Subject: Four-axis robots for press tending

We run stamping lines inside our customers' plants. The presses and robots are ours, and our own fitters repair them on site. We need a floor-mounted four-axis robot arm that lifts sheet blanks off a stack, lays them in a die and takes the pressed parts out. The parts must stay level and are only ever turned about the vertical. We would take about 400 a year.

It must carry 15 kg, gripper included, with a reach of 1515 mm. The flange must also bear 300 N downward when a part sticks. At 1200 mm from the column's axis it picks at 150 mm above its plinth and lays at 850 mm. The column turns ±180° at 250°/s, and must not be able to wind up its cables if the control fails. The flange turns at 450°/s with up to 0.6 kg m² on it. Positions repeat within ±0.05 mm.

The air holds oil mist and scale, so IP54. The plinth is 420 by 600 mm, with four M16 threads on a 300 mm square whose middle lies 220 mm from one short edge. Our hoists limit the mass to 180 kg. Grippers follow ISO 9409-1-40-4-M6 and need 16 signals at 24 V and a 6 mm air line. Our four-axis cabinet gives 400 V and 2 kW, through a size 24B plug with 56 contacts.

The robot must know its position after a long power cut, and anything that has to be renewed for this must be reached from outside. Any motor must come off with the robot still on its plinth.

Our aim is 9,000 dollars each, without the cabinet. We understand that you have machining, sheet metal, welding, moulding and assembly shops, and suppliers for castings, forgings, extrusions, gears, heat treatment, rubber and electronics.

**Design reasoning**

## What the press line asks of each joint

Reach and lift fix the arm. The load cases are 15 kg at full reach, 300 N for a stuck part, and a runaway of the column. The price rules out any drive that geometry can replace.

## Keeping the blank level

| Layout | At 1515 mm and 15 kg | Verdict |
|---|---|---|
| Column slide with a horizontal folding arm | At least 700 mm of guideway, which needs sealing against oil and scale | Rejected |
| Jointed arm, wrist levelled by a motor | The wrist must hold (300 + 147) N × 0.14 m = 63 N m; a fifth drive, but the cabinet has four | Rejected |
| Jointed arm, wrist levelled by two rods | Four drives; the rods need no power | Chosen |

The shoulder axis lies 190 mm forward of the column's axis and 425 mm up. The links are 600 and 590 mm, and the flange axis lies 140 mm beyond the wrist pivot. The elbow stops 10° short of straight, so the reach is 190 + 1185.5 + 140 = 1515.5 mm.

The elbow motor could sit at the shoulder and work through a push rod. That would take about 7.7 kg of motor and reducer off the elbow, or 7.7 × 9.81 × 0.6 = 45 N m off the shoulder. It would also add a rod, a crank and their bearings. By the estimate below, the shoulder can just bear the 45 N m, so the elbow is driven directly.

## Four drives

| Axis | Motor | Ratio | Rated / peak | Motor speed at top axis speed |
|---|---|---|---|---|
| J1 column, 250°/s | 2 kW | 107 | 490 / 1225 N m | 4455 of 5000 rpm |
| J2 shoulder, 215°/s | 2 kW | 104 | 495 / 1237 N m | 3740 of 5000 rpm |
| J3 elbow, 285°/s | 1 kW | 80 | 205 / 612 N m | 3800 of 5000 rpm |
| J4 flange, 450°/s | 400 W | 80 | 44 / 96 N m | 6000 of 6000 rpm |

- **J1:** the swinging inertia is about 80 kg m², an estimate still to be tested. Peak torque gives 1225 / 80 = 15 rad/s², so full speed takes 0.3 s.
- **J2:** because the wrist stays level, the payload acts at its pivot: 15 × 9.81 × 1.185 = 174 N m. With the arm's own weight I estimate 450 N m, still to be tested. That leaves only a tenth below the rating.
- **J3:** payload 87 N m, wrist about 46 and forearm about 16, so 150 N m against 205.
- **J4:** 44 / 0.6 = 73 rad/s², leaving out the rotor's own inertia.

J1 to J3 have cycloidal reducers, whose own bearings carry the arm. J4 has a strain-wave unit with a crossed-roller bearing. J1 and J2 share one motor type, and J2 and J3 share one input pinion, which keeps spares and cost down.

## A column that turns a full circle and still stops

The cables go up a fixed tube with a 38 mm bore, so J1 needs a hollow reducer. Its motor stands beside the tube and drives a 115-tooth wheel with 35 teeth.

A fixed stop and a 28 mm wide lug would leave less than 360° of travel. The stop is therefore a dog that swings 21° each way, and it stops the lug 3° past ±180°. The dog is 25 mm S355. In a runaway it should bend and then be replaced; I estimate 760 J at top speed, still to be tested. J2 and J3 end on polyurethane buffers.

## Rods, crank and wrist

The rear rod runs from a post on the turntable to a bell crank on the elbow axis. The upper rod runs from the crank to a horn on the wrist. The upper parallelogram would lie flat with the forearm 38.5° above level, so a buffer stops the forearm at 24°.

The rods are 22 mm bar, 600 and 590 mm between eyes. Euler's load for the longer is π²EI/L² = 66 kN, against an estimated 4.6 kN at worst. Opposite-handed threads let a fitter set the flange level by turning the rod.

## Iron inboard, aluminium outboard

An iron forearm of the same shape would weigh about 9 kg more. At the elbow or beyond, that adds at least 53 N m and takes J2 past its 495 N m. Inboard of the elbow, ductile iron is stiff and cheap. The lower arm is a hollow beam about 110 by 60 mm with a section modulus near 52,000 mm³, so J2's peak gives 24 MPa.

At 400 a year, die-casting tools would cost too much, so the links are sand castings.

| Pieces | Material | Process and what it asks |
|---|---|---|
| Base, turntable, lower arm, anchor post | Ductile iron | Sand casting: draft, 3 mm stock on milled faces; cores in all but the post |
| Forearm, wrist housing, bell crank | Aluminium A356-T6 | Sand casting: as above; cores only in the first two |
| Gears and pinions | 16MnCr5 | Hobbing and case hardening; room for the hob to run out |
| Wrist shaft, crank stub, rod pins, dog post | 42CrMo4 | Turning; ground seats |
| Cable tube, rods, seal sleeves, tool flange | C45 | Turning |
| Bearing caps, J3 adapter | 6061-T6 | Turning and drilling |
| Covers, plates, brackets, collar, guard | S235 sheet | Laser and bending; no press tools |
| Stop dog | S355 plate | Laser |
| Zero plates, pointer | 5052-H32 | Laser cutting and engraving |
| Cover gaskets; socket gasket | Nitrile sponge; solid NBR | Die cutting |
| Battery board | FR4 | Etched and soldered |

Motors, reducers, bearings, seals, rod ends, connectors and glands are bought.

## Cables through moving joints

The harness makes one loose turn round the inside of the base, which takes up the column's rotation. A conduit then crosses the shoulder to the hollow lower arm. The lines run on inside the arm, and a second conduit swings across the elbow in a loop 515 mm long. Seals, glands, a grommet and an end cap close the conduit ends. An M12 socket with 17 contacts and two air couplings sit on the forearm.

## Building and repairing it

1. Join the J1 gearing to the turntable, lower both onto the base, and screw them together from below.
2. Hang the lower arm with its reducers, bolt the J2 carrier from the motor's side, and fit the motor. Do the same for the forearm.
3. Fit the bell crank and wrist, then the rods.
4. Plug in the harness, close the rear plate, fill with grease and calibrate at the zero marks.

Each motor comes off by four flange screws, but the brakes are inside the motors. The arm must be slung before the J2 or J3 motor is removed. For J4, the guard and tool flange come off first, to reach the screw in the motor shaft.

## Check against the brief

| Target | Verdict |
|---|---|
| 15 kg | Not shown yet: J3 needs 150 of 205 N m, but J2's 450 of 495 N m rests on an estimate. Its moment has to be worked out from the model's masses before release; if it exceeds the rating, the arm must be lightened or J2's reducer enlarged |
| Reach 1515 mm | Met: 1515.5 mm |
| 150 to 850 mm high at 1200 mm | Met for grippers up to 117 mm tall: the flange reaches 967 mm with the forearm 15° above level, and 150 mm with it 52° below. The buyer has still to give the gripper's height; for a taller one the shoulder must be raised |
| 300 N at the flange | Drives met for a short time: with 15 kg on as well, J2 needs about 806 of 1237 N m peak; whole arm to be tested |
| ±180°, cables safe | Travel met; crash to be tested |
| 250 and 450°/s | Met; J4 has no speed in reserve |
| 0.6 kg m² | Met: 0.11 s to full speed at rated torque, without the rotor |
| ±0.05 mm | To be tested from one side. Stopping from both sides would miss it: play in J1's spur gears comes to about 0.3 mm at full reach, against the 0.1 mm that ±0.05 mm allows. The controller sits in the buyer's cabinet and has still to be set, before release, to finish every J1 move from the same side, so that the same tooth flanks touch at each stop. This costs a short extra move whenever the column arrives from the other |
| IP54 | To be tested |
| 180 kg | Met: 160 kg |
| Plinth 420 × 600 mm | Met: 376 × 533 mm with the socket's levers; from the middle of the anchor square, 188 of 220 mm forward and 345 of 380 mm back |
| Anchors, gripper flange, plug, signals, air | Met: 18 mm holes for M16 on a 300 mm square; four M6 on a 40 mm circle; size 24B with 56 contacts; 17 contacts for 16 signals; 6 mm line |
| 400 V, 2 kW | Voltage met; mean power to be tested, as the motors' ratings add up to 5.4 kW |
| Position kept, renewal from outside | Met: four lithium cells behind a two-screw cover; 4 × about 2.4 Ah / 0.4 mA = 24,000 h |
| Motors off on the plinth | Met, with the sling and the J4 steps above |
| 9,000 dollars | Not costed, which has to be done from suppliers' quotes before release; served by the levelling rods, sand castings, shared drive parts and laser-cut sheet |

Three more weak spots stay open. The controller must limit shoulder and elbow together, since their separate ranges could flatten a parallelogram: they let the forearm down to 155° below level, and the upper one lies flat at 141.5°. A second buffer, between forearm and crank, must be added to stop the forearm short of that. After a full-speed run into a stop, buffers, dog and reducer need inspection, which the fitters' instructions must demand.  J4 has no hard stop, so only the controller keeps a gripper's hoses from winding up. The flange needs a stop unless the buyer, who is still to be asked, can do without one.

design.py (build123d, millimetres) builds the pieces and their assembly, and ends with product, the parts list, where each made piece names the folder of its shop programs. Its other words: bodies: what moves as one, the first standing still; joins: how the copies of a body hold; joints: a tree, each at 0 in the pose drawn; stops: copies that meet at the end of a range; loops: pins that close a linkage; couples: gears, screws, belts and cables; followers: pushed along until they touch; cables: drawn only; order: each copy with the way it comes from, and how far; show: about six seconds of the product at work; stands: false if it is held, hung or bolted down; mounted: what a wall, door or bench holds; pushed: stays until it is moved on; yearly: how many are made in a year; spec: the ratings, loads, sizes and flows of such a product; drives: what moves each axis; tools: tool points with their payload. Part 1 of 5:

FILE: design.py
import math
from functools import cache
from typing import NamedTuple

from build123d import *


# ---- Skeleton. The arm reaches toward -x; the motors of J2 and J3 point toward -y.
SHOULDER_OUT, SHOULDER_UP = 190, 425
LOWER_ARM, FOREARM = 600, 590
WRIST_OUT, FLANGE_DOWN = 140, 130
LEAN_BACK, FOREARM_RISE = 27, 18
REAR_LEVER, FRONT_LEVER = (280, 107), (-151, 120)  # short sides of the two parallelograms, x and z
LEVER_NEAR, LEVER_FAR, ROD_Y = 92, 116, 134  # faces of post, crank and horn, and the plane of both rods

# ---- Foundry and fits
DRAFT, STOCK = 1.5, 3
BLEND, TIGHT_BLEND = 4, 2  # where pads and lugs grow out of a casting
SLIP, BEARING_SLIP, PRESS, BEARING_PRESS = 0.05, 0.02, 0.05, 0.01  # on the diameter: off a spigot, off a journal, onto a pressed pin, onto a pressed journal
LEAD = 0.8  # lead-in chamfer of seats and spigots
PITCH = {2: 0.4, 3: 0.5, 4: 0.7, 5: 0.8, 6: 1, 8: 1.25, 10: 1.5, 12: 1.75}
CLEAR = {2: 2.4, 3: 3.4, 4: 4.5, 5: 5.5, 6: 6.6, 8: 9, 10: 11}
HEAD = {2: 3.8, 3: 5.5, 4: 7, 5: 8.5, 6: 10, 8: 13, 10: 16}
DRILL_POINT = 140


class Bolts(NamedTuple):
    """A bolt circle."""
    m: float
    count: int
    d: float
    start: float = 0

    @property
    def points(self):
        return [polar(self.d / 2, self.start + 360 * k / self.count) for k in range(self.count)]


class Servo(NamedTuple):
    """A housed AC servo motor with brake and encoder, by its catalogue sizes."""
    frame: float
    length: float
    cap: float
    cap_length: float
    flange: float
    spigot: float
    bolts: Bolts
    shaft: float
    shaft_length: float
    key: float
    end_thread: int


class Cycloid(NamedTuple):
    """A two-stage cycloidal reducer; heights count from its carrier's face."""
    carrier: float
    body: float
    inside: float
    flange: float
    hollow: float
    case_from: float
    flange_from: float
    flange_to: float
    top: float
    carrier_bolts: Bolts
    case_bolts: Bolts
    dowel: Bolts
    cranks: int
    module: float
    sun_teeth: int
    crank_teeth: int
    pins: int
    sunk: float = 0  # the counterbores of the case's screws

    @property
    def crank_circle(self):
        return Bolts(0, self.cranks, self.module * (self.sun_teeth + self.crank_teeth))


class Clamp(NamedTuple):
    """A two-part conduit clamp on a foot with two screws; axis is the conduit's height."""
    conduit: float
    pitch: float
    length: float
    axis: float
    r: float

    def screws(self, x=0, y=0, turn=0):
        return [(x + dx, y + dy) for dx, dy in Bolts(4, 2, self.pitch, turn - 90).points]


class Gland(NamedTuple):
    """A curved elbow for the main conduit, with a PG thread; axis is the conduit's height."""
    thread: float
    pitch: float
    thread_length: float
    across_flats: float
    bore: float
    bend: float
    axis: float
    length: float


class Clip(NamedTuple):
    """A rubber-lined loop with one screw, to DIN 3016; out is the distance from the screw to the loop's axis."""
    d: float
    m: float
    out: float
    wide: float

    @property
    def axis(self):
        return Vector(self.out, 0, self.d / 2 + 3)


class Stop(NamedTuple):
    """A cast block beside a hub, with a buffer on each flank. Two lugs of the lower arm meet them, at the bearing plus and minus half."""
    bearing: float
    half: float
    r: float
    y: float
    lug: float


BIG_SERVO = Servo(100, 218, 78, 40, 10, 95, Bolts(8, 4, 115, 45), 19, 40, 6, 5)
MID_SERVO = Servo(80, 160, 78, 26, 8, 70, Bolts(6, 4, 90, 45), 19, 40, 6, 5)
SMALL_SERVO = Servo(60, 112, 58, 22, 6, 50, Bolts(5, 4, 70, 45), 14, 30, 5, 4)
SHAFT_SHOULDER, MOTOR_SPIGOT, KEY_PROUD, KEY_PLAY = 7, 3, 2.5, 0.04
J1_GEAR = Cycloid(140, 180, 164, 216, 52, 7, 7, 23, 75, Bolts(10, 12, 112, 15), Bolts(10, 8, 198, 0), Bolts(10, 1, 82, 180), 3, 1.25, 61, 37, 52)
J2_GEAR = Cycloid(128, 142, 124, 170, 22, 8, 21, 35, 55, Bolts(10, 8, 72, 22.5), Bolts(6, 16, 156, 11.25), Bolts(8, 1, 96, 0), 2, 1, 18, 47, 40, 6.5)
J3_GEAR = Cycloid(94, 110, 96, 133, 22, 8, 17, 33, 55, Bolts(8, 8, 68, 22.5), Bolts(5, 12, 122, 15), Bolts(8, 2, 68, 45), 2, 1, 18, 36, 40)
CRANK_GEAR_WIDTH, BACKLASH, CORD = 8, 0.08, 2
J1_MODULE, J1_PINION_TEETH, J1_WHEEL_TEETH = J1_GEAR.module, 35, 115
J4_RATIO = 80

# ---- Ranges and stops
J2_RANGE, ELBOW_RANGE, OVERRUN = (-40, 90), (-80, 65), 3  # from upright; from square, stretched to folded; and from there on to a buffer
RISE_STOP = 24  # the forearm rises no further; at 38.5 the upper parallelogram would lie flat
RISE_BUFFER_AT, RISE_HORN_THICK, CRANK_NOSE = (-232, 95, 45), 22, (28, 20)  # on the forearm's horn; the width and depth of the pad that meets it
BUFFER, BUFFER_BACK = (40, 16, 20), 3  # polyurethane on a steel back: long, wide and high
J2_STOP, J3_STOP = Stop(-58, 31, 102, 76, 22), Stop(79, 31, 86, 52, 18)

# ---- Zero marks
ZERO_PLATE, ZERO_SCREWS, TICK = (28, 16, 2), [(-8, 0), (8, 0)], (1, 0.3)  # a tick's width and depth
J1_ZERO_R, J1_ZERO_Z, POINTER_Z = 128, 141, 194
J1_ZERO_LUG_X, J1_ZERO_LUG_FROM, J1_ZERO_LUG_TOP = 6 - J1_ZERO_R, 100, 150  # on the dome
J2_ZERO_AT, J3_ZERO_AT, J3_ZERO_BEARING = (98, 27), (80, 6), 259  # r and y of the plates

# ---- J1, heights above the floor
BASE_TOP, J1_CARRIER_Z, BASE_CEILING = 150, 147, 128
J1_MOTOR_Z, J1_MOTOR_BEARING = 294, -58  # the pad's height and its bearing from +x
WHEEL_FROM, WHEEL_TO, TUBE_SEAL_Z, TABLE_BOSS_TOP = 245, 257, 270, 284
THIN_BEARING = (55, 72, 9)  # 6811
THIN_SEAT, THIN_FLOAT = THIN_BEARING[1], 0.4  # H7, in which the outer rings slide; room over the upper one for the stack's tolerances
WHEEL_SEAT, WHEEL_KEY = 62, (6, 10, 3.5)  # under the centre wheel; its key's width, length and depth in the shaft
TUBE_D, TUBE_BORE, TUBE_SEAT, TUBE_SEAL = 44, 38, 50, (44, 60, 8)
TUBE_BOLTS = Bolts(5, 4, 63, 45)
COLLAR_D, COLLAR_BOLTS = 76, Bolts(3, 4, 67, 45)
PACKING_D, PACKING_FLANGE, PACKING_SEAT = 46, (57, 2.5), (58, 2)  # the seal of the harness; its flange is squeezed by a fifth under the collar
J1_PAD_R, J1_PAD_LOBE = 63, 12  # under the motor, and round each of its screws

# ---- J2 and J3 share one stack, counted along y from the motor's face
J2_MOTOR_Y, J3_MOTOR_Y = -14, -42
CHAMBER, CARRIER_AT, BOSS_AT, ARM_RIM_AT, CAVITY_TO = 22, 42, 45, 64, 115
PINION_CUP, PINION_CUP_TO, PINION_TEETH_FROM, PINION_TO = 32, 50, 95, 107
INPUT_SEAL, INPUT_SEAL_AT = (PINION_CUP, 47, 7), 24  # it keeps the grease from the motor and its brake
J3_SCREW_SUNK, J3_WASHER = 10, (8.4, 16, 1.6)
ADAPTER_D, ADAPTER_SQUARE, ADAPTER_THICK, ADAPTER_SPIGOT = 112, 90, 10, 44  # under the J3 motor: it covers the carrier's screws

# ---- Base
FOOT_PITCH, FOOT_PAD, FOOT_TOP, PLATE, PLATE_FROM, PLATE_TO = 300, 80, 30, 368, 7, 20
DOME = [(171, 20), (152, 78), (108, 134)]
BASE_WALL, NECK_R = 8, 86
FLOOR_D, FLOOR_Z, FLOOR_OPEN, FLOOR_BOLTS = 346, 11, 324, Bolts(4, 10, 336, 18)  # the cover under the dome
BOX_FROM, BOX_TO, BOX_WIDE, BOX_TOP, BOX_FRAME = 176, 293, 168, 175, 17
DOG_X, DOG_BOSS_TOP, DOG_Z, DOG_THICK = 248, 206, 208, 25  # the dog lies flat on the boss between two cheeks
DOG_BOSS_FROM, DOG_BOSS_TO, DOG_BOSS_WIDE, DOG_RIB_X = 172, 278, 76, 184
DOG_HUB_R, DOG_WAIST, DOG_REACH, DOG_NOSE, DOG_SWING = 29, 49, 115, 9, 21  # from the pivot to the waist and to the tip, and the tip's radius
DOG_CHEEK_X, DOG_CHEEK_Y, DOG_CHEEK_TOP = (196, 240), (74, 52), 231  # from and to; the outer side at the foot and at the top
DOG_PIN, DOG_SEAT, DOG_COLLAR, DOG_SUNK = 25, 32, 38, 48  # its post
DRAIN_AT, DRAIN_HOLE, GUTTER = (70, -70), 12, 20  # in the floor cover; the gutter leads there from the connector box
BOSS_CEILING, CLIP_BOSS_AT, EARTH_BOSS_AT = 112, (80, 70), (80, -45)  # under the dome: r and bearing

# ---- Turntable
SKIRT_R, RING_R, TABLE_R, TABLE_FROM, TABLE_TO = 117, 129, 162, 247, 259
CHEEK_R, CHEEK_NEAR, CHEEK_FAR, CHEEK_BACK = 90, -36, 45, -74
HORN_NEAR, POST_FOOT_Y = -12, 14
POST_BOLTS, POST_DOWELS = [(-36, 394), (-36, 446)], [(-36, 412), (-36, 428)]
J1_LUG_R, J1_LUG_FROM, J1_LUG_WIDE = 165, 213, 28
J2_FILL_BEARING, J2_CARRIER_TURN = 150, 15  # the carrier is turned so that the grease passes between two of its screws
POST_PAD_AT, POST_PAD_SCREWS = (10, 410), [(-12, 0), (12, 0)]  # for the conduit's bracket

# ---- Lower arm: x along it, z toward the front
ARM_NEAR, ARM_FAR, ARM_HALF, ARM_WALL, ARM_PARTING = 28, 88, 55, 6, 66
ARM_HUB_FAR, ARM_TOP_R = 109, 73
BEAM_CORE_FROM, BEAM_CORE_TO = 98, 522
GREASE_LEDGE, GREASE_RIM = 4, 7  # a cored pocket widens each gear room: the iron between it and the case's pilot, and round it
OUTLET_AT, INLET_AT, WINDOW, WINDOW_PAD = 318, 225, 44, 2
WINDOW_BOLTS = Bolts(5, 4, 63, 25)
OUTLET_TURN, INLET_TURN = -70, 20  # the flange's tab and the gland plate's screws, from the arm's length
CORE_PRINT, CORE_PLUG_AT, CORE_PLUG = 27, 470, (32, 7)  # the core's third print, closed by a cup
ARM_EARTH_Y = 42  # a boss across from the inlet
BRACE_AT = (198, -32)
STUB_Y, STUB_SPIGOT, STUB_BOLTS = 89, 50, Bolts(6, 6, 68)

# ---- Forearm: the wrist lies toward -x
FORE_HUB_R, FORE_TIP_R, FORE_NEAR, FORE_FAR, FORE_TIP_HALF, FORE_WALL, FORE_PARTING = 78, 37, -46, 17, 30, 8, -14
SLOT_AT, SLOT = (-452, 7), (98, 28)
USER_AT, USER_PLATE, USER_Y = (-214, 23), (98, 44), -48
SLOT_BRACKET_AT, SLOT_BRACKET_Y = (-388, 12), -43
DECK_FROM, DECK_Y, DECK_THICK, WELL_Y = -44, -39, 8, -4  # a deck closes the front of the hub's recess; the lines turn in a well behind it
ELBOW_GLAND_AT, ELBOW_GLAND_TURN = (-70, 33), 49
J3_GROMMET_AT, J3_GROMMET_D = (-59, -14), 17

# ---- Wrist and passive pivots: from the wrist pivot
WRIST_R, WRIST_TOP, WRIST_BOTTOM, EAR_R, EAR_IN, EAR_OUT, WRIST_PAD = 53, -18, -73, 39, 33, 52, 57
PIVOT_BEARING, PIVOT_SEAL = (25, 47, 12), (32, 47, 5)  # 7005 and its lip seal
CAP_D, CAP_FLANGE, CAP_SPIGOT, CAP_BOLTS = 74, 5, 2, Bolts(5, 6, 61, 30)
SHIM = 0.3  # under each cap, picked at assembly to set the bearings' preload
GUARD_SCREWS, BRACKET_SCREWS = [(-161, -27), (-161, -47)], [(-123, -27), (-123, -47)]
J4_RING_D, J4_RING, J4_SPIGOT, J4_OUTPUT_D, J4_OUTPUT_Z = 96, 15, 72, 79, -103
J4_BOLTS, J4_OUTPUT_BOLTS, J4_DOWEL = Bolts(3, 12, 88, 15), Bolts(5, 8, 66, 22.5), Bolts(5, 1, 66, 0)
FLANGE_D, FLANGE_RING, FLANGE_BOSS, FLANGE_PILOT = 80, 13, 50, 25  # ISO 9409-1-40-4-M6: boss 50 h8, pilot 25 H7, four threads at 45 degrees from the dowel
TOOL_BOLTS, TOOL_DOWEL, SPARE_TOOL_BOLTS = Bolts(6, 4, 40, 45), Bolts(6, 1, 40, 0), Bolts(6, 2, 40, 90)
CRANK_HUB_R, CRANK_BEARINGS_Y = 64, 104
J3_DRAIN_R, GREASING_LEAN = 53, 35  # with the lower arm leant back so far, a hole in the crank lies over the plug

# ---- Rods: rod ends to DIN ISO 12240-4, series K, size 20
ROD_D, ROD_LENGTH, ROD_THREAD, ROD_THREAD_LENGTH = 22, 496, (20, 1.5), 48
EYE_D, EYE_WIDE, EYE_LENGTH, BALL_D, BALL_WIDE = 50, 18, 77, 35, 25
PIN_D, PIN_SUNK, PIN_COLLAR, PIN_BACK = 20, 18, 27, LEVER_NEAR - 1  # the last is the face for the washer of the pin's bolt

# ---- Sheet and harness
SHEET, GUARD_SHEET, K_FACTOR = 4, 3, 0.38
GASKET, GASKET_SET, SOCKET_SET = 2, 1.2, 1.5  # as cut, and as squeezed: closed-cell nitrile sponge under the thin covers, solid nitrile under the socket
SPONGE_GIVE = (GASKET - GASKET_SET) / 2  # at each of its faces
MAIN_CONDUIT, WRIST_CONDUIT, AIR_TUBE = 21, 13, 6  # the conduits' bores are 16.5 and 10
INLET_GLAND, ELBOW_GLAND = Gland(28.3, 1.588, 11, 33, 21, 24, 32, 48), Gland(22.5, 1.411, 8, 27, 17, 24, 32, 42)  # PG 21 and PG 16
POWER_CABLE, ENCODER_CABLE, ARM_CABLE = 12, 6, 16  # of J1 and J2; and the arm's cables in a braided sleeve, inside the base
ARM_LINES = {"J3 power": (6.5, 0), "J3 encoder": (4, 59), "user": (5, 109), "air": (AIR_TUBE, 174), "J4 encoder": (4, 231), "J4 power": (5.5, 286)}  # diameter, and bearing round the earth core
HARNESS = [(0, 9, ARM_CABLE), (7, -8, POWER_CABLE), (14.5, 1.5, ENCODER_CABLE), (-7, -8, POWER_CABLE), (-14.5, 1.5, ENCODER_CABLE)]  # x, y and diameter in the tube
HARNESS_D, GROMMET_D, LEAST_BEND = 35, 40, 3  # the bundle, the hole for the outlet's grommet, and the least radius of any bend in diameters
END_CAP, END_CAP_LINES = (17, 20, 13), {"J4 power": -2.7, "J4 encoder": 3.3}  # on the wrist conduit: diameter, length and depth of its socket; where the cables leave it
BASE_CLIP, CAP_CLIP, CLIP_TAB = Clip(HARNESS_D, 6, 27, 18), Clip(END_CAP[0] - 1, 4, 15.5, 12), 2.4  # the second squeezes the end cap onto the conduit
SOCKET_Y, BATTERY_AT, BOARD_AT, AIR_AT, EARTH_AT = -42, (30, 28), (34, -38), (-5, -50), (-8, -26)  # on the rear plate
BOARD, BOARD_HOLES, BOARD_CORNER, STANDOFF = (54, 40, 1.6), (46, 32), 2, 10
BONDED_SEAL, BONDED_SEAL_SET = (5, 10, 1.25), 1  # under an M5 head: bore, diameter, height of its lip, which is squeezed down to its steel ring
BOARD_HOLE, BATTERY_PLUG, BACKUP_PLUG, PLUG_PITCH = 3.2, (0, -14), (0, 10), 2.5


# ======================================================================== places

def polar(r, angle):
    return r * math.cos(math.radians(angle)), r * math.sin(math.radians(angle))


def grid(wide, high, x=0, y=0):
    return [(x + i * wide / 2, y + j * high / 2) for j in (-1, 1) for i in (-1, 1)]


def up(z, x=0, y=0):
    return Plane((x, y, z), (1, 0, 0), (0, 0, 1))


def down(z, x=0, y=0):
    return Plane((x, y, z), (1, 0, 0), (0, 0, -1))


def near(y, x=0, z=0):
    """A face that looks toward -y; its own axes are x and z."""
    return Plane((x, y, z), (1, 0, 0), (0, -1, 0))


def far(y, x=0, z=0):
    """A face that looks toward +y; its own axes are x and -z."""
    return Plane((x, y, z), (1, 0, 0), (0, 1, 0))


def rear(x, y=0, z=0):
    return Plane((x, y, z), (0, 1, 0), (1, 0, 0))


def radial(r, angle, y, x=0, z=0):
    """A face on the rim of a hub whose axis runs along y."""
    dx, dz = polar(1, angle)
    return Plane((x + r * dx, y, z + r * dz), (0, 1, 0), (dx, 0, dz))


def turned(plane, angle, out=0):
    """A face turned in itself, and moved out along its new x."""
    return Plane(plane.location * Rot(0, 0, angle) * Pos(out, 0))


def flipped(points):
    return [(a, -b) for a, b in points]


X, Y, Z = Vector(1, 0, 0), Vector(0, 1, 0), Vector(0, 0, 1)
SHOULDER = Vector(-SHOULDER_OUT, 0, SHOULDER_UP)
ON_LOWER_ARM = Pos(SHOULDER) * Rot(0, LEAN_BACK - 90, 0)
ELBOW = (ON_LOWER_ARM * Pos(LOWER_ARM, 0, 0)).position
ON_FOREARM = Pos(ELBOW) * Rot(0, FOREARM_RISE, 0)
WRIST = (ON_FOREARM * Pos(-FOREARM, 0, 0)).position
ON_WRIST, ON_CRANK = Pos(WRIST), Pos(ELBOW)
SHOULDER_XZ = (SHOULDER.X, SHOULDER.Z)
POST_PIN = (SHOULDER.X + REAR_LEVER[0], SHOULDER.Z + REAR_LEVER[1])
J1_MOTOR_XY = polar(J1_MODULE * (J1_PINION_TEETH + J1_WHEEL_TEETH) / 2, J1_MOTOR_BEARING)
J1_MOTOR_FACE = Plane((*J1_MOTOR_XY, J1_MOTOR_Z), (*polar(1, J1_MOTOR_BEARING), 0), (0, 0, 1))
BOX_MIDDLE = (PLATE_FROM + BOX_TOP) / 2


# ======================================================================== features

class Seat(NamedTuple):
    """A milled recess under a face: round (size is its diameter) or oblong. With no depth it is a spot face."""
    name: str
    face: Plane
    size: float | tuple
    depth: float = 0
    lead: float = 0
    fit: bool = False
    cored: float = 0  # the diameter that is open before this cut
    over: float = STOCK + 1  # how high the metal may stand above the face
    ledge: float = 0  # the diameter that is open under a cast ledge at the floor


class Holes(NamedTuple):
    """Like holes in one face: "drill", "tap" or "ream". sink is a counterbore's diameter and depth."""
    name: str
    face: Plane
    points: list
    kind: str
    d: float
    depth: float
    through: bool = False
    sink: tuple = ()
    fine: float = 0
    drilled: float = 0  # a tap drill that runs on as a passage
    countersink: float = 0

    @property
    def pitch(self):
        return self.fine or PITCH[self.d]

    @property
    def pilot(self):
        """The drill's diameter, and the depth to which it is full."""
        if self.kind == "tap":
            return round(self.d - self.pitch + 0.01, 1), self.drilled or self.depth + (0 if self.through else 3 * self.pitch)
        if self.kind == "ream":
            return self.d - 0.2, self.depth + (0 if self.through else 1.5)
        return self.d, self.depth

    def places(self, lift=0):
        """Where the heads of the screws bear."""
        return [self.face.location * Pos(x, y, lift - (self.sink[1] if self.sink else 0)) for x, y in self.points]


class Pass(NamedTuple):
    """A straight pass of an end mill along the x of its floor: a groove, or a flat on an upright wall."""
    name: str
    face: Plane
    run: float
    cutter: float
    over: float  # how high the metal may stand above the floor


def flat(name, wall, spindle, run, below, above, cutter=20):
    """A flat on a wall, cut with the side of an end mill; below and above count from the wall's origin, away from the spindle and toward it."""
    return Pass(name, Plane(wall.origin + wall.z_dir * cutter / 2 - spindle * below, spindle.cross(wall.z_dir), spindle), run, cutter, below + above)


def tick(face, length):
    return Pass("tick of the zero mark", face.offset(-TICK[1]), length, TICK[0], TICK[1] + 0.2)


def zero_holes(face):
    return Holes("zero mark screws", face, ZERO_SCREWS, "tap", 4, 8)


def buffer_hole(seat):
    return Holes("buffer screw", seat, [(0, 0)], "tap", 5, 11)


def buffer_seats(stop, x=0, z=0):
    """The two flanks of a stop block."""
    def seat(side):
        along, across = (Vector(a, 0, b) for a, b in (polar(1, stop.bearing + side * stop.half), polar(1, stop.bearing + side * (stop.half + 90))))
        return Plane(Vector(x, stop.y, z) + along * stop.r - across * (stop.lug / 2 + BUFFER[2]), Y, across)

    return [seat(-1), seat(1)]


def buffer_cuts(seats):
    """Each buffer stands against the floor of its flat, which keeps it from turning."""
    return [cut for seat in seats for cut in (flat("seat of a buffer", seat, Y, 2 * BUFFER[1], BUFFER[0] / 2 + 0.5, BUFFER[0] / 2 + 8), buffer_hole(seat))]


def stop_outline(stop, r_from, r_to, stock=STOCK):
    """A stop block as cast, with stock on its flanks."""
    back = stop.lug / 2 + BUFFER[2] - stock
    corners = [Vector(r, -side * back).rotate(Axis.Z, side * stop.half) for r, side in ((r_from, -1), (r_to, -1), (r_to, 1), (r_from, 1))]
    return Rot(0, 0, stop.bearing) * outline([(corner.X, corner.Y, 3) for corner in corners])


def tapped(name, face, bolts, depth, **more):
    return Holes(name, face, bolts.points, "tap", bolts.m, depth, **more)


def cleared(name, face, bolts, depth, sunk=0):
    return Holes(name, face, bolts.points, "drill", CLEAR[bolts.m], depth, True, (HEAD[bolts.m] + 1, sunk) if sunk else ())


def doweled(name, face, dowel, depth):
    return Holes(name, face, dowel.points, "ream", dowel.m, depth)


def grease_port(face, passage, **more):
    """M10 x 1 for a screw plug, with its passage into the gear room."""
    return Holes("grease port", face, [(0, 0)], "tap", 10, 14 if more else 11, fine=1, drilled=passage, **more)


def outline(nodes, plane=Plane.XY):
    """A closed outline, counter-clockwise. A node is a corner (x, y), a rounded corner (x, y, r) or a hub (x, y, r, HUB)."""
    radii = [n[2] if len(n) == 4 else 0 for n in nodes]
    runs = []
    for k, node in enumerate(nodes):
        j = (k + 1) % len(nodes)
        a, b = Vector(node[:2]), Vector(nodes[j][:2])
        out = (b - a).normalized().rotate(Axis.Z, math.degrees(math.asin((radii[k] - radii[j]) / (b - a).length)) - 90)
        runs.append([a + out * radii[k], b + out * radii[j]])
    ways = [(b - a).normalized() for a, b in runs]
    for k, node in enumerate(nodes):
        if len(node) == 3:
            back = node[2] * math.tan(math.radians(ways[k - 1].get_angle(ways[k])) / 2)
            runs[k - 1][1] -= ways[k - 1] * back
            runs[k][0] += ways[k] * back
    edges = []
    for k, node in enumerate(nodes):
        if len(node) > 2:
            edges.append(Edge.make_tangent_arc(runs[k - 1][1], ways[k - 1], runs[k][0]))
        edges.append(Edge.make_line(*runs[k]))
    return plane * Face(Wire(edges))


HUB = "hub"


def disc(r, x=0, y=0):
    return Face(Wire.make_circle(r, Plane((x, y, 0))))


def oblong(wide, high, r, x=0, y=0):
    return outline([(x + i * wide / 2, y + j * high / 2, r) for i, j in ((-1, -1), (1, -1), (1, 1), (-1, 1))])


def slot(length, wide, x=0, y=0):
    return outline([(x - (length - wide) / 2, y, wide / 2, HUB), (x + (length - wide) / 2, y, wide / 2, HUB)])


def lug(r_from, r_to, wide, angle, x=0):
    """The outline of a lug that stands out from a hub."""
    return Pos(x, 0) * Rot(0, 0, angle) * oblong(r_to - r_from, wide, 4, (r_from + r_to) / 2)


def round_body(section, plane=Plane.XY):
    """A half section of (r, height) corners, turned about the plane's axis."""
    return plane * Solid.revolve(outline(section, Plane.XZ), 360, Axis.Z)


def prism(face, plane, length):
    return Solid.extrude(plane * face, plane.z_dir * length)


def tapered(face, plane, length, draft=DRAFT):
    """A face drawn out from a plane, narrowing by the draft."""
    with BuildPart() as drawn:
        extrude(face if face.normal_at().Z > 0 else -face, length, taper=draft)
    return plane * drawn.part.solid()


def drafted(face, parting, y_near, y_far, draft=DRAFT):
    """An outline in x and z, drawn out to both sides of a parting plane that lies across y."""
    halves = [tapered(face, near(parting), parting - y_near, draft), tapered(face.mirror(Plane.XZ), far(parting), y_far - parting, draft)]
    return halves[0].fuse(halves[1]).solid()


def link(face, side, parting, edge, draft=DRAFT):
    """A link: its drafted outline in x and z, trimmed to its side view in x and y, with both rims rounded."""
    slab = prism(outline(side), up(-300), 600)
    reach = slab.bounding_box()
    with BuildPart() as body:
        add(drafted(face, parting, reach.min.Y - 1, reach.max.Y + 1, draft))
        add(slab, mode=Mode.INTERSECT)
        sides = [f for f in body.faces() if abs(f.normal_at().Y) > 0.5]
        rims = [e for f in sides for e in f.edges() if sum(e in g.edges() for g in sides) == 1]
        fillet(rims, edge)
    return body.part.solid()


def boss(face, parting, y_near, y_far, edge):
    """A drafted boss or lug with flat ends and rounded rims."""
    with BuildPart() as body:
        add(drafted(face, parting, y_near, y_far))
        ends = body.faces().sort_by(Axis.Y)
        fillet(ends[0].edges() + ends[-1].edges(), edge)
    return body.part.solid()


def mound(face, plane, height, edge, draft=3):
    """A drafted pad that stands on a plane, its top edge rounded."""
    with BuildPart() as body:
        add(tapered(face, plane, height, draft))
        fillet(body.faces().sort_by(Axis(plane.origin, plane.z_dir))[-1].edges(), edge)
    return body.part.solid()


def cutters(cut):
    """The metal that a seat, a pass or a set of holes takes away."""
    if isinstance(cut, Pass):
        return [prism(slot(cut.run + cut.cutter, cut.cutter), cut.face, cut.over)]
    if isinstance(cut, Seat):
        if isinstance(cut.size, tuple):
            return [prism(oblong(*cut.size, 10), cut.face.offset(-cut.depth), cut.depth + cut.over)]
        r = cut.size / 2
        mouth = [(r, -cut.lead), (r + cut.lead, 0), (r + cut.lead, 0.05), (0, 0.05)] if cut.lead else [(r, cut.over), (0, cut.over)]
        return [round_body([(0, -cut.depth), (r, -cut.depth), *mouth], cut.face)]
    r, (drill, deep) = cut.d / 2, cut.pilot
    tip = deep + drill / 2 / math.tan(math.radians(DRILL_POINT / 2))
    if cut.through:
        section = [(0, -cut.depth - 1), (r, -cut.depth - 1)]
    else:
        section = [(0, -tip), (drill / 2, -deep)] + ([(drill / 2, -cut.depth), (r, -cut.depth)] if drill < cut.d else [])
    top = max(cut.sink[0] if cut.sink else cut.d, cut.countersink) / 2
    mouth = [(r, -cut.sink[1]), (top, -cut.sink[1])] if cut.sink else [(r, r - top)] if cut.countersink else []
    section += mouth + [(top + 2 * bool(cut.countersink), 2), (0, 2)]
    hole = round_body(section)
    return [cut.face.location * Pos(x, y) * hole for x, y in cut.points]


def machine(cuts):
    """Cuts seats, passes and holes into the part that is being built."""
    for kind in (Seat, Pass, Holes):
        if tools := [tool for cut in cuts if isinstance(cut, kind) for tool in cutters(cut)]:
            add(tools, mode=Mode.SUBTRACT)


def gear_outline(module, teeth):
    """Involute teeth of 20 degrees, the first one on +x."""
    pressure = math.radians(20)
    pitch, tip, root = module * teeth / 2, module * (teeth / 2 + 1), module * (teeth / 2 - 1.25)
    base, corner = pitch * math.cos(pressure), 0.3 * module

    def half(r):
        roll = math.acos(min(base / r, 1))
        return math.degrees((math.pi * module / 2 - BACKLASH) / (2 * pitch) + math.tan(pressure) - pressure - math.tan(roll) + roll)

    foot = max(base, root + 1.5 * corner)
    flank = [(root, half(foot) + math.degrees(corner / root)), (foot, half(foot)), ((foot + tip) / 2, half((foot + tip) / 2)), (tip, half(tip))]
    knee = (root + corner / 2, half(foot) + math.degrees(0.25 * corner / root))
    edges = []
    for k in range(teeth):
        def at(r, angle):
            return polar(r, 360 * k / teeth + angle)
        for side in (-1, 1):
            points = [at(r, side * angle) for r, angle in flank]
            edges += [Edge.make_three_point_arc(points[0], at(knee[0], side * knee[1]), points[1]), Edge.make_three_point_arc(*points[1:])]
        edges += [Edge.make_line(at(tip, -half(tip)), at(tip, half(tip))), Edge.make_line(at(*flank[0]), at(root, 360 / teeth - flank[0][1]))]
    return Face(Wire(edges))


def meshing(bearing, turned, teeth, other_teeth):
    """The turn of a gear that stands at a bearing from its mate, so that their teeth mesh."""
    return bearing + 180 - (180 - (bearing - turned) * teeth) / other_teeth


def allowance(angle, thickness):
    """The flat length of a bend whose inner radius is one thickness."""
    return math.radians(abs(angle)) * thickness * (1 + K_FACTOR)


def folded(flat, thickness, bends):
    """A blank in x and y, folded along lines across x: (x of the bend's middle, angle), upward if positive."""
    strips, place, start = [], Location(), -1000
    for x, angle in [*bends, (1000, 0)]:
        end = x - allowance(angle, thickness) / 2
        strip = prism(flat, Plane.XY, thickness).intersect(Solid.make_box(end - start, 2000, thickness + 2, Plane((start, -1000, -1)))).solids()[0]
        strips.append(place * strip)
        if angle:
            hinge = Axis((end, 0, 2 * thickness if angle > 0 else -thickness), (0, -1 if angle > 0 else 1, 0))
            strips.append(place * Solid.revolve(strip.faces().sort_by(Axis.X)[-1], abs(angle), hinge))
            start = x + allowance(angle, thickness) / 2
            place = place * Pos(hinge.position) * Rot(0, -angle, 0) * Pos(-hinge.position) * Pos(end - start, 0, 0)
    return strips


# ======================================================================== base

FEET, PAD_PITCH = grid(FOOT_PITCH, FOOT_PITCH), FOOT_PITCH - 4
BOX_BOLTS = grid(BOX_WIDE - 20, BOX_TOP - PLATE_FROM - 18) + [(0, side * (BOX_TOP - PLATE_FROM - 18) / 2) for side in (-1, 1)]
J1_DRAIN, J1_DRAIN_R = near(1 - NECK_R, 0, 138), 64
J1_ZERO = Plane((-J1_ZERO_R, 0, J1_ZERO_Z), -Y, -X)
CLIP_FACE, BASE_EARTH_FACE = (turned(down(BOSS_CEILING, *polar(r, bearing)), -bearing) for r, bearing in (CLIP_BOSS_AT, EARTH_BOSS_AT))
BASE_CUTS = [
    *[Seat("foot", down(0, x, y), (110, 110)) for x, y in grid(PAD_PITCH, PAD_PITCH)],
    Seat("seat of the floor cover", down(FLOOR_Z), FLOOR_D + 1, cored=FLOOR_OPEN, over=FLOOR_Z + 1),
    Seat("screw seat in the dome", down(BASE_CEILING), 132, cored=38),
    Seat("top face", up(BASE_TOP), 2 * NECK_R + 8, cored=38),
    Seat("pilot for the J1 carrier", up(BASE_TOP), J1_GEAR.carrier, BASE_TOP - J1_CARRIER_Z, LEAD, True, 38),
    Seat("seat of the cable tube", down(BASE_CEILING), TUBE_SEAT, J1_CARRIER_Z - BASE_CEILING + 1, LEAD, True, 38),
    Seat("seat of the stop dog, between its cheeks", up(DOG_BOSS_TOP, DOG_X - 18), (104, 2 * DOG_HUB_R), over=DOG_CHEEK_TOP - DOG_BOSS_TOP + 1),
    Seat("seat of the dog's post", up(DOG_BOSS_TOP, DOG_X), DOG_SEAT, DOG_SUNK + 1, LEAD, True),
    Seat("rear face", rear(BOX_TO, 0, BOX_MIDDLE), (BOX_WIDE + 16, BOX_TOP + 8), over=STOCK + 4),
    *[Seat("seat of an anchor bolt", up(FOOT_TOP - 4, x, y), 28, over=5) for x, y in FEET],  # for M16 socket screws on spring washers DIN 7980, 24.4 across
    Seat("seat of the harness clip", CLIP_FACE, 27),
    Seat("bare seat of the earth lug", BASE_EARTH_FACE, 27),
    flat("seat of the drain plug", J1_DRAIN, Z, 16, 8.5, 16, 10),
    flat("seat of the zero plate", J1_ZERO, Z, 40, ZERO_PLATE[1] / 2 + 1, 14),
    Holes("M16 anchor holes", down(0), FEET, "drill", 18, FOOT_TOP, True),
    Holes("floor dowels", down(0), [(-120, -166), (-120, 166)], "ream", 12, FOOT_TOP, True),
    Holes("eyebolt threads", down(0), [(-154, -124), (-154, 124), (124, -166), (124, 166)], "tap", 12, FOOT_TOP, True),
    J1_CARRIER_HOLES := cleared("J1 carrier screws", down(BASE_CEILING), J1_GEAR.carrier_bolts, J1_CARRIER_Z - BASE_CEILING),
    FLOOR_HOLES := tapped("floor cover screws", down(FLOOR_Z), FLOOR_BOLTS, 8),
    tapped("cable tube screws", down(BASE_CEILING), TUBE_BOLTS, 12),
    J1_DOWEL_HOLE := doweled("J1 dowel", up(J1_CARRIER_Z), J1_GEAR.dowel, 10),
    CLIP_HOLE := Holes("harness clip screw", CLIP_FACE, [(0, 0)], "tap", 6, 12),
    Holes("earth screw", BASE_EARTH_FACE, [(0, 0)], "tap", 5, 10),
    Holes("rear plate screws", rear(BOX_TO, 0, BOX_MIDDLE), BOX_BOLTS, "tap", 5, 10),
    grease_port(J1_DRAIN, NECK_R - J1_DRAIN_R + 3),
    Holes("drain passage", up(J1_CARRIER_Z), [(0, -J1_DRAIN_R)], "drill", 6, J1_CARRIER_Z - J1_DRAIN.origin.Z - 1),
    zero_holes(J1_ZERO),
]


def dome(wall, floor):
    """The dome, turned from its half section and drawn in by a wall."""
    (r0, z0), (r1, z1), (r2, z2) = DOME
    with BuildSketch(Plane.XZ) as section:
        with BuildLine():
            ThreePointArc((r0 - wall, z0), (r1 - wall, z1 - wall / 3), (r2 - wall / 2, z2 - 1.1 * wall))
            Polyline((r2 - wall / 2, z2 - 1.1 * wall), (0, z2 - 1.1 * wall), (0, floor), (r0 - wall + 1, floor), (r0 - wall, z0))
        make_face()
        fillet(section.vertices().group_by(Axis.Y)[-1].sort_by(Axis.X)[-1], 6)
    return Solid.revolve(section.sketch.face(), 360, Axis.Z)


def tunnel(wall, floor):
    """The duct from the dome to the connector box, under a roof that rises toward the box."""
    with BuildPart() as duct:
        add(tapered(oblong(150, 112 - 2 * wall, 6, 130), up(floor), BOX_TOP))
        split(bisect_by=Plane((BOX_FROM, 0, 152 - wall), z_dir=(-0.3, 0, 1)), keep=Keep.BOTTOM)
        fillet(duct.faces().sort_by(Axis.Z)[-1].edges(), 2)
    return duct.part.solid()


def dog_cheek():
    """The dog's flank lands on its inner face, and the nose bends round its chamfered front edge."""
    def section(z, outer):
        drawn = (z - BOX_TOP) * math.tan(math.radians(DRAFT))
        front, back, inner, bevel = DOG_CHEEK_X[0] + drawn, DOG_CHEEK_X[1] - drawn, DOG_HUB_R - STOCK - 1.5 + drawn, 14 - 0.6 * drawn
        return outline([(front + bevel, inner, 3), (back, inner, 3), (back, outer, 4), (front, outer, 4), (front, inner + bevel, 3)], up(z))

    with BuildPart() as cheek:
        loft([section(BOX_TOP - 6, DOG_CHEEK_Y[0]), section(DOG_CHEEK_TOP, DOG_CHEEK_Y[1])], ruled=True)
        fillet(cheek.faces().sort_by(Axis.Z)[-1].edges(), 2)
    return cheek.part.solid()


@cache
def base_outside():
    pad = outline([(-FOOT_PAD / 2, -FOOT_PAD / 2, 10), (FOOT_PAD / 2, -FOOT_PAD / 2, 10), (FOOT_PAD / 2, FOOT_PAD / 2, 28), (-FOOT_PAD / 2, FOOT_PAD / 2, 10)])
    pad = Pos(PAD_PITCH / 2, PAD_PITCH / 2) * pad
    box = outline([(BOX_FROM, -BOX_WIDE / 2, 26), (BOX_TO + 5.5, -BOX_WIDE / 2, 7), (BOX_TO + 5.5, BOX_WIDE / 2, 7), (BOX_FROM, BOX_WIDE / 2, 26)])
    with BuildPart() as base:
        add(mound(oblong(PLATE, PLATE, 34), up(PLATE_FROM), PLATE_TO - PLATE_FROM, 3))
        for turn in range(0, 360, 90):
            add(mound(Rot(0, 0, turn) * pad, up(PLATE_FROM), FOOT_TOP - PLATE_FROM, 2.5))
            fillet(base.edges(Select.NEW), BLEND)
            add(tapered(Rot(0, 0, turn) * pad, down(PLATE_FROM), PLATE_FROM + STOCK, 3))
        add(dome(0, PLATE_FROM))
        add(round_body([(0, 130), (NECK_R + 5, 130), (NECK_R + 5, 133), (NECK_R, 137, 4), (NECK_R - 1, BASE_TOP + STOCK), (0, BASE_TOP + STOCK)]))
        fillet(base.edges(Select.NEW), BLEND)
        add(round_body([(0, 15), (DOME[0][0] + 6, 15), (DOME[0][0] + 5.5, PLATE_TO + 0.2), (DOME[0][0] - 0.5, PLATE_TO + 1, 5), (DOME[0][0] - 3, 29), (0, 29)]))
        add(tunnel(0, PLATE_FROM))
        add(mound(box, up(PLATE_FROM), BOX_TOP - PLATE_FROM, 5, 1))
        fillet(base.edges(Select.NEW), TIGHT_BLEND)
        add([dog_cheek(), dog_cheek().mirror(Plane.XZ)])
        fillet(base.edges(Select.NEW), BLEND)
        add(mound(oblong(DOG_BOSS_TO - DOG_BOSS_FROM, DOG_BOSS_WIDE, 24, (DOG_BOSS_FROM + DOG_BOSS_TO) / 2), up(135), DOG_BOSS_TOP - 2 - 135, 2, 2))  # boss of the stop dog
        add(tapered(disc(DOG_COLLAR / 2 + 5, DOG_X), up(DOG_BOSS_TOP - 3), 3 + STOCK, 5))
        with BuildPart(mode=Mode.PRIVATE) as rib:
            add(tapered(oblong(9, 130, 1, DOG_RIB_X), up(BOX_TOP - 9), 40))
            add(prism(outline([(-54, BOX_TOP - 9), (54, BOX_TOP - 9), (36, DOG_BOSS_TOP - 5, 4), (-36, DOG_BOSS_TOP - 5, 4)]), rear(DOG_RIB_X - 10), 20), mode=Mode.INTERSECT)
        add(rib.part)
        add(mound(oblong(20, 34, 4, J1_ZERO_LUG_X), up(J1_ZERO_LUG_FROM), J1_ZERO_LUG_TOP - J1_ZERO_LUG_FROM, 2, 1))  # zero mark of J1
        fillet(base.edges(Select.NEW), BLEND)
        scoop = outline([(0, J1_DRAIN.origin.Z + 3, 14, HUB), (15, 160), (-15, 160)])
        add(prism(scoop, near(-NECK_R - 2), 50), mode=Mode.SUBTRACT)  # the way to the drain plug
    return base.part


@cache
def base_core():
    inside = outline([(BOX_FROM + BASE_WALL, BASE_WALL - BOX_WIDE / 2, 18), (BOX_TO - 14, BASE_WALL - BOX_WIDE / 2, 6), (BOX_TO - 14, BOX_WIDE / 2 - BASE_WALL, 6), (BOX_FROM + BASE_WALL, BOX_WIDE / 2 - BASE_WALL, 18)])
    with BuildPart() as core:
        add(dome(BASE_WALL, -10))
        add(round_body([(0, 100), (20, 100), (19, BASE_TOP + 10), (0, BASE_TOP + 10)]))
        add(tunnel(BASE_WALL, PLATE_TO + 2))
        add(mound(inside, up(PLATE_FROM + BASE_WALL), BOX_TOP - PLATE_FROM - 2 * BASE_WALL, 4, 1))
        add(prism(oblong(BOX_WIDE - 2 * BOX_FRAME - 4, BOX_TOP - PLATE_FROM - 2 * BOX_FRAME, 8), rear(BOX_TO - 20, 0, BOX_MIDDLE), 40))
        add(mound(oblong(DOG_SEAT + 30, DOG_SEAT + 24, 12, DOG_X + 3), down(BOX_TOP), BOX_TOP - DOG_BOSS_TOP + DOG_SUNK + 9, 4), mode=Mode.SUBTRACT)  # under the stop dog's post
        add(prism(oblong(GUTTER, 16, 4), rear(BOX_FROM - 26, 0, PLATE_FROM + BASE_WALL + 8), 46))  # the gutter
        add(mound(oblong(38, 56, 10, 0, NECK_R + 15), down(J1_DRAIN.origin.Z), 19, 4), mode=Mode.SUBTRACT)  # under the way to the drain plug
        for face in (CLIP_FACE, BASE_EARTH_FACE):
            add(mound(disc(12), face.offset(-16), 16 + STOCK, 2), mode=Mode.SUBTRACT)
    return core.part


def make_base():
    with BuildPart() as base:
        add(base_outside())
        add(base_core(), mode=Mode.SUBTRACT)
        machine(BASE_CUTS)
    return base.part


# ======================================================================== turntable

SKIRT_FROM, J1_CASE_SEAT = J1_CARRIER_Z + J1_GEAR.flange_from, J1_CARRIER_Z + J1_GEAR.flange_to
J2_FILL = Plane(radial(CHEEK_R, J2_FILL_BEARING, 13, *SHOULDER_XZ).location * Rot(0, -7, 0))  # it leans toward the room between seal and carrier
J2_BUFFER_SEATS, J2_ZERO = buffer_seats(J2_STOP, *SHOULDER_XZ), up(SHOULDER.Z + J2_ZERO_AT[0], SHOULDER.X, J2_ZERO_AT[1])
J1_POINTER = Plane((-J1_ZERO_R, 0, POINTER_Z), Z, -X)
J1_FILL, CENTRE_TO = up(273, 44, 52), WHEEL_TO + 2 + THIN_BEARING[2]
TUBE_WAY = TUBE_D + 4
COLLAR_SEATS = [Seat("seat of the collar", up(TABLE_BOSS_TOP), COLLAR_D + 5, cored=TUBE_WAY), Seat("seat of the packing", up(TABLE_BOSS_TOP), *PACKING_SEAT, cored=TUBE_WAY)]


def motor_pilot(name, servo, face):
    return Seat(f"{name} motor pilot", face, servo.spigot, MOTOR_SPIGOT + 1, LEAD, True)


def carrier_side(name, gear, motor_y, x=0, z=0):
    """What a link needs to carry a reducer's carrier on its far side, and to pass the pinion."""
    return [
        Seat(f"{name} way for the pinion", near(motor_y + CHAMBER, x, z), PINION_CUP + 5, INPUT_SEAL_AT - CHAMBER + 1, over=1),
        Seat(f"{name} carrier boss", far(motor_y + BOSS_AT, x, z), gear.body + 8),
        Seat(f"{name} carrier pilot", far(motor_y + BOSS_AT, x, z), gear.carrier, BOSS_AT - CARRIER_AT, LEAD, True),
        Seat(f"{name} seat of the input seal", far(motor_y + CARRIER_AT, x, z), INPUT_SEAL[1], CARRIER_AT - INPUT_SEAL_AT, LEAD, True),
    ]


J2_MOTOR_FACE = near(J2_MOTOR_Y, *SHOULDER_XZ)

TURNTABLE_CUTS = [
    Seat("rim of the skirt", down(SKIRT_FROM), 2 * SKIRT_R + 8, cored=209, over=STOCK + 4),
    Seat("recess for the J1 case's flange", down(SKIRT_FROM), J1_GEAR.flange + 1, J1_CASE_SEAT - SKIRT_FROM, LEAD, cored=209, ledge=170),
    Seat("pilot for the J1 case", down(J1_CASE_SEAT), J1_GEAR.body, 46, LEAD, True, 172),
    Seat("ceiling over the centre gear", down(WHEEL_TO + 2), 156, cored=36),
    Seat("seat of the upper bearing", down(WHEEL_TO + 2), THIN_SEAT, THIN_BEARING[2] + THIN_FLOAT, LEAD, True, 36),
    Seat("relief over the inner ring", down(CENTRE_TO), THIN_BEARING[1] - 6, TUBE_SEAL_Z - CENTRE_TO, cored=36, over=1),
    Seat("seat of the lip seal", down(TUBE_SEAL_Z), TUBE_SEAL[1], TUBE_SEAL[2], LEAD, True, 36),
    Seat("way for the cable tube", down(TUBE_SEAL_Z + TUBE_SEAL[2]), TUBE_WAY, 11, cored=36, over=1),
    *COLLAR_SEATS,
    Seat("J1 motor face", J1_MOTOR_FACE, 142, over=STOCK + 4),
    motor_pilot("J1", BIG_SERVO, J1_MOTOR_FACE),
    Seat("pinion pocket", J1_MOTOR_FACE.offset(-MOTOR_SPIGOT - 1), 54, 58, over=1),
    Seat("seat of the J1 filler", J1_FILL, 22),
    Seat("J2 motor face", J2_MOTOR_FACE, 149),
    motor_pilot("J2", BIG_SERVO, J2_MOTOR_FACE),
    Seat("J2 chamber", J2_MOTOR_FACE.offset(-MOTOR_SPIGOT - 1), BIG_SERVO.spigot - 4, CHAMBER - MOTOR_SPIGOT - 1, over=1),
    *carrier_side("J2", J2_GEAR, J2_MOTOR_Y, *SHOULDER_XZ),
    Seat("seat of the post", far(POST_FOOT_Y, -38, 420), (50, 100)),
    flat("seat of the zero plate", J2_ZERO, Y, 44, 33, 14),
    flat("seat of the pointer", J1_POINTER, -Z, 30, J1_LUG_FROM - 1 - POINTER_Z, 40),
    *buffer_cuts(J2_BUFFER_SEATS),
    tapped("J1 case screws", down(J1_CASE_SEAT), J1_GEAR.case_bolts, 22),
    J1_MOTOR_HOLES := tapped("J1 motor screws", J1_MOTOR_FACE, BIG_SERVO.bolts, 18),
    grease_port(J1_FILL, 17),
    J2_MOTOR_HOLES := tapped("J2 motor screws", J2_MOTOR_FACE, BIG_SERVO.bolts, 18),
    J2_CARRIER_HOLES := cleared("J2 carrier screws", turned(near(J2_MOTOR_Y + CHAMBER, *SHOULDER_XZ), J2_CARRIER_TURN), J2_GEAR.carrier_bolts, CARRIER_AT - CHAMBER),
    J2_DOWEL_HOLE := doweled("J2 dowel", turned(far(J2_MOTOR_Y + CARRIER_AT, *SHOULDER_XZ), -J2_CARRIER_TURN), J2_GEAR.dowel, 10),
    COLLAR_HOLES := tapped("collar screws", up(TABLE_BOSS_TOP), COLLAR_BOLTS, 7),
    POST_HOLES := Holes("post screws", near(HORN_NEAR), POST_BOLTS, "drill", CLEAR[10], POST_FOOT_Y - HORN_NEAR, True, (HEAD[10] + 2, 2)),
    POST_DOWEL_HOLES := Holes("post dowels", far(POST_FOOT_Y), flipped(POST_DOWELS), "ream", 8, 12),
    grease_port(J2_FILL, 17, countersink=18),
    Holes("grease passage", J2_FILL, [(0, 0)], "drill", 6, CHEEK_R - INPUT_SEAL[1] / 2 + 2),
    Holes("threads for a setting gauge", radial(CHEEK_R + 5, 180, -14, *SHOULDER_XZ), [(-6, 0), (6, 0)], "tap", 4, 8),
    J2_ZERO_HOLES := zero_holes(J2_ZERO),
    zero_holes(J1_POINTER),
]


@cache
def turntable_outside():
    sx, sz = SHOULDER_XZ
    table = [(0, SKIRT_FROM - 12), (SKIRT_R, SKIRT_FROM - 2), (SKIRT_R, 216.5, 2), (RING_R, 218, 2), (RING_R, TABLE_FROM - 4, 3), (TABLE_R, TABLE_FROM, 3), (TABLE_R, TABLE_TO - 1, 4),
             (120, TABLE_TO + 4, 12), (97, 272, 10), (COLLAR_D / 2 + 2, 277, 2), (COLLAR_D / 2 + 1.5, TABLE_BOSS_TOP + STOCK, 2), (0, TABLE_BOSS_TOP + STOCK)]
    leg = outline([(sx, sz, CHEEK_R - 1.5, HUB), (-193, 259, 10), (-193, TABLE_FROM - 2.5, 7), (CHEEK_BACK, TABLE_FROM - 2.5, 7), (CHEEK_BACK, 420, 12)])
    horn = outline([(sx, sz, CHEEK_R - 2, HUB), (-18, 378, 8), (-18, 466, 8)])
    crease = Plane((-234, CHEEK_NEAR, 335), z_dir=Vector(59, 0, -72).cross(Vector(160, 20, -35)) * -1)
    with BuildPart() as turntable:
        add(boss(leg, 0, CHEEK_NEAR + 0.5, CHEEK_FAR - 0.5, 3))
        split(bisect_by=crease, keep=Keep.BOTTOM if crease.z_dir.Y < 0 else Keep.TOP)
        add(mound(outline([(-184, 304, 5), (-172, 282, 5), (-88, 282, 5), (-88, 332, 5), (-136, 299, 30)]), near(CHEEK_FAR + 1), 38, 3), mode=Mode.SUBTRACT)
        add(boss(disc(CHEEK_R + 0.5, sx, sz), 0, CHEEK_NEAR, CHEEK_FAR, 2.5))
        add(boss(horn, 0, HORN_NEAR, POST_FOOT_Y + STOCK, 2))
        add(boss(oblong(16, 16, 3, sx - CHEEK_R + 2.5, sz), 0, -26, 4, 1.5))  # pad for a setting gauge
        fillet(turntable.edges(Select.NEW), BLEND)
        add(boss(oblong(36, 24, 4, sx, sz + J2_ZERO_AT[0] + STOCK - 12), 0, -3, 37, 2))  # zero mark of J2, on the crown
        fillet(turntable.edges(Select.NEW), BLEND)
        add(round_body([(0, 6), (81, 6, 3), (83, 50), (0, 50)], near(0, sx, sz)), mode=Mode.SUBTRACT)
        add(mound(oblong(110, 110, 14), near(-5, sx, sz), STOCK - J2_MOTOR_Y - 5, 1.5))  # pad of the J2 motor, and its ribs
        fillet(turntable.edges(Select.NEW), TIGHT_BLEND)
        for angle in range(0, 360, 90):
            add([mound(lug(46, 72, 16, angle), near(-5, sx, sz), 8, 1.5), mound(lug(64, 86, 10, angle + 45), near(-5, sx, sz), 7, 1.5)])
        add(round_body([(0, J2_MOTOR_Y + BOSS_AT + STOCK), (70, J2_MOTOR_Y + BOSS_AT + STOCK, 2), (71, 26, 3), (81.5, 26, 3), (83, 50), (0, 50)], far(0, sx, sz)), mode=Mode.SUBTRACT)
        add(mound(stop_outline(J2_STOP, J2_STOP.r - 9, J2_STOP.r + 18).mirror(Plane.XZ), far(CHEEK_FAR - 4, sx, sz), J2_STOP.y + BUFFER[0] / 2 + 6 - CHEEK_FAR, 2, 1))
        add(round_body(table))
        add(round_body([(0, TABLE_FROM + 3), (J1_PAD_R + 1, TABLE_FROM + 3), (J1_PAD_R, J1_MOTOR_Z + 2), (0, J1_MOTOR_Z + 5)], up(0, *J1_MOTOR_XY)))
        with Locations(J1_MOTOR_FACE), Locations(BIG_SERVO.bolts.points):
            add(round_body([(0, TABLE_FROM + 4 - J1_MOTOR_Z), (J1_PAD_LOBE + 1, TABLE_FROM + 4 - J1_MOTOR_Z), (J1_PAD_LOBE, 1.5), (0, 3)]))
        add(round_body([(0, 0), (COLLAR_D / 2 + 3, 0, 1.5), (COLLAR_D / 2 + 4, 20), (0, 20)], up(TABLE_BOSS_TOP + STOCK)), mode=Mode.SUBTRACT)  # room for the collar
        add(boss(oblong(54, 38, 3, 27 - J1_LUG_R, J1_LUG_FROM + 19), 0, -J1_LUG_WIDE / 2, J1_LUG_WIDE / 2, 2))  # the lug that meets the stop dog
        fillet(turntable.edges(Select.NEW), TIGHT_BLEND)
        add(boss(oblong(22, 58, 2, 11 - J1_ZERO_R - STOCK, 187), 0, -9, 9, 1))  # rib under the pointer of J1
    return turntable.part


@cache
def turntable_core():
    return round_body([(0, 140), (105.5, 140), (105.5, J1_CASE_SEAT - STOCK), (87, J1_CASE_SEAT - STOCK), (87, 206, 8), (106, 222, 8), (106, 247, 8), (86, 256, 8), (19, 257, 4), (19, 296), (0, 296)])


def make_turntable():
    with BuildPart() as turntable:
        add(turntable_outside())
        add(turntable_core(), mode=Mode.SUBTRACT)
        machine(TURNTABLE_CUTS)
    return turntable.part


# ======================================================================== anchor post

def pin_seat(x, z):
    return [Seat("face for the rod pin", far(LEVER_FAR, x, z), 58), Seat("seat of the rod pin", far(LEVER_FAR, x, z), PIN_D, PIN_SUNK + 1, LEAD, True)]


def bolted_pin_seat(x, z):
    """In aluminium a bolt from the near side draws the pin's collar onto its face."""
    back = near(PIN_BACK, x, z)
    return [*pin_seat(x, z), Seat("face for the pin's washer", back, 36), Holes("pin bolt", back, [(0, 0)], "drill", CLEAR[8], LEVER_FAR - PIN_SUNK - PIN_BACK, True)]


def pin_pads(x, z):
    return [tapered(disc(18), far(LEVER_FAR - 4, x, z), 4 + STOCK, 3), tapered(disc(15.5), near(PIN_BACK + 4, x, z), 4 + STOCK, 3)]


POST_PARTING, POST_PAD = 104, far(LEVER_FAR, *POST_PAD_AT)
POST_CUTS = [
    Seat("foot", near(POST_FOOT_Y, -36, 420), (56, 96)),
    *pin_seat(*POST_PIN),
    Seat("seat of the conduit's bracket", POST_PAD, (60, 40)),
    POST_PAD_HOLES := Holes("bracket screws", POST_PAD, POST_PAD_SCREWS, "tap", 5, 11),
    Holes("screws", near(POST_FOOT_Y), POST_BOLTS, "tap", 10, 20),
    Holes("dowels", near(POST_FOOT_Y), POST_DOWELS, "ream", 8, 13),
]


@cache
def post_outside():
    px, pz = POST_PIN
    blade = outline([(px, pz, 25, HUB), (px - 15, 456, 14), (-55, 456, 12), (-55, 384, 12), (px + 20, 384, 40), (px + 42, 470, 120)])
    with BuildPart() as post:
        add(boss(blade, POST_PARTING, LEVER_NEAR, LEVER_FAR - 1, 4))
        add(tapered(oblong(36, 71, 12, -36, 420), near(POST_PARTING), POST_PARTING - POST_FOOT_Y + STOCK, 1))
        fillet(post.edges(Select.NEW), BLEND)
        add(tapered(disc(20), far(POST_PARTING, px, pz), LEVER_FAR + STOCK - POST_PARTING, 3))
        add(tapered(oblong(48, 26, 6), POST_PAD.offset(-4), 4 + STOCK, 3))
    return post.part


def make_post():
    with BuildPart() as post:
        add(post_outside())
        machine(POST_CUTS)
    return post.part


# ======================================================================== lower arm

def case_side(name, gear, motor_y, x, rim):
    """What the lower arm needs to take a reducer's case and to cap its gears."""
    seat, top = motor_y + CARRIER_AT + gear.flange_to, motor_y + CARRIER_AT + gear.top
    return [
        Seat(f"{name} rim", near(motor_y + ARM_RIM_AT, x), rim, cored=gear.body - 8),
        Seat(f"{name} recess for the flange", near(motor_y + ARM_RIM_AT, x), gear.flange + 1, seat - motor_y - ARM_RIM_AT, LEAD, cored=gear.body - 8),
        Seat(f"{name} pilot for the case", near(seat, x), gear.body, top - seat + 1, LEAD, True, gear.body - 16),
        Seat(f"{name} gear room", near(top + 1, x), gear.body - 8, motor_y + CAVITY_TO - top - 1, cored=0, over=1),
        tapped(f"{name} case screws", near(seat, x), gear.case_bolts, 15 if gear.sunk else 17),
    ]


J2_DRAIN, J3_DRAIN = far(ARM_HUB_FAR + 2, 0, -44), far(ARM_FAR - 2, LOWER_ARM + J3_DRAIN_R)
OUTLET_FACE = turned(near(ARM_NEAR - WINDOW_PAD, OUTLET_AT), OUTLET_TURN)
INLET_FACE, CORE_PLUG_FACE, ARM_EARTH_FACE = turned(far(ARM_FAR + WINDOW_PAD, INLET_AT), INLET_TURN), far(ARM_FAR + WINDOW_PAD, CORE_PLUG_AT), far(ARM_EARTH_Y, INLET_AT - 4)
J2_POINTER, J3_POINTER = near(J2_MOTOR_Y + ARM_RIM_AT, J2_ZERO_AT[0]), turned(near(J3_MOTOR_Y + ARM_RIM_AT, LOWER_ARM), J3_ZERO_BEARING - 90, J3_ZERO_AT[0] + 15)
J2_LUGS = [J2_STOP.bearing + side * (J2_STOP.half + OVERRUN) - 90 - end for side, end in zip((1, -1), J2_RANGE)]
J3_LUGS = [J3_STOP.bearing + side * (J3_STOP.half + OVERRUN) - 90 + end for side, end in zip((-1, 1), ELBOW_RANGE)]
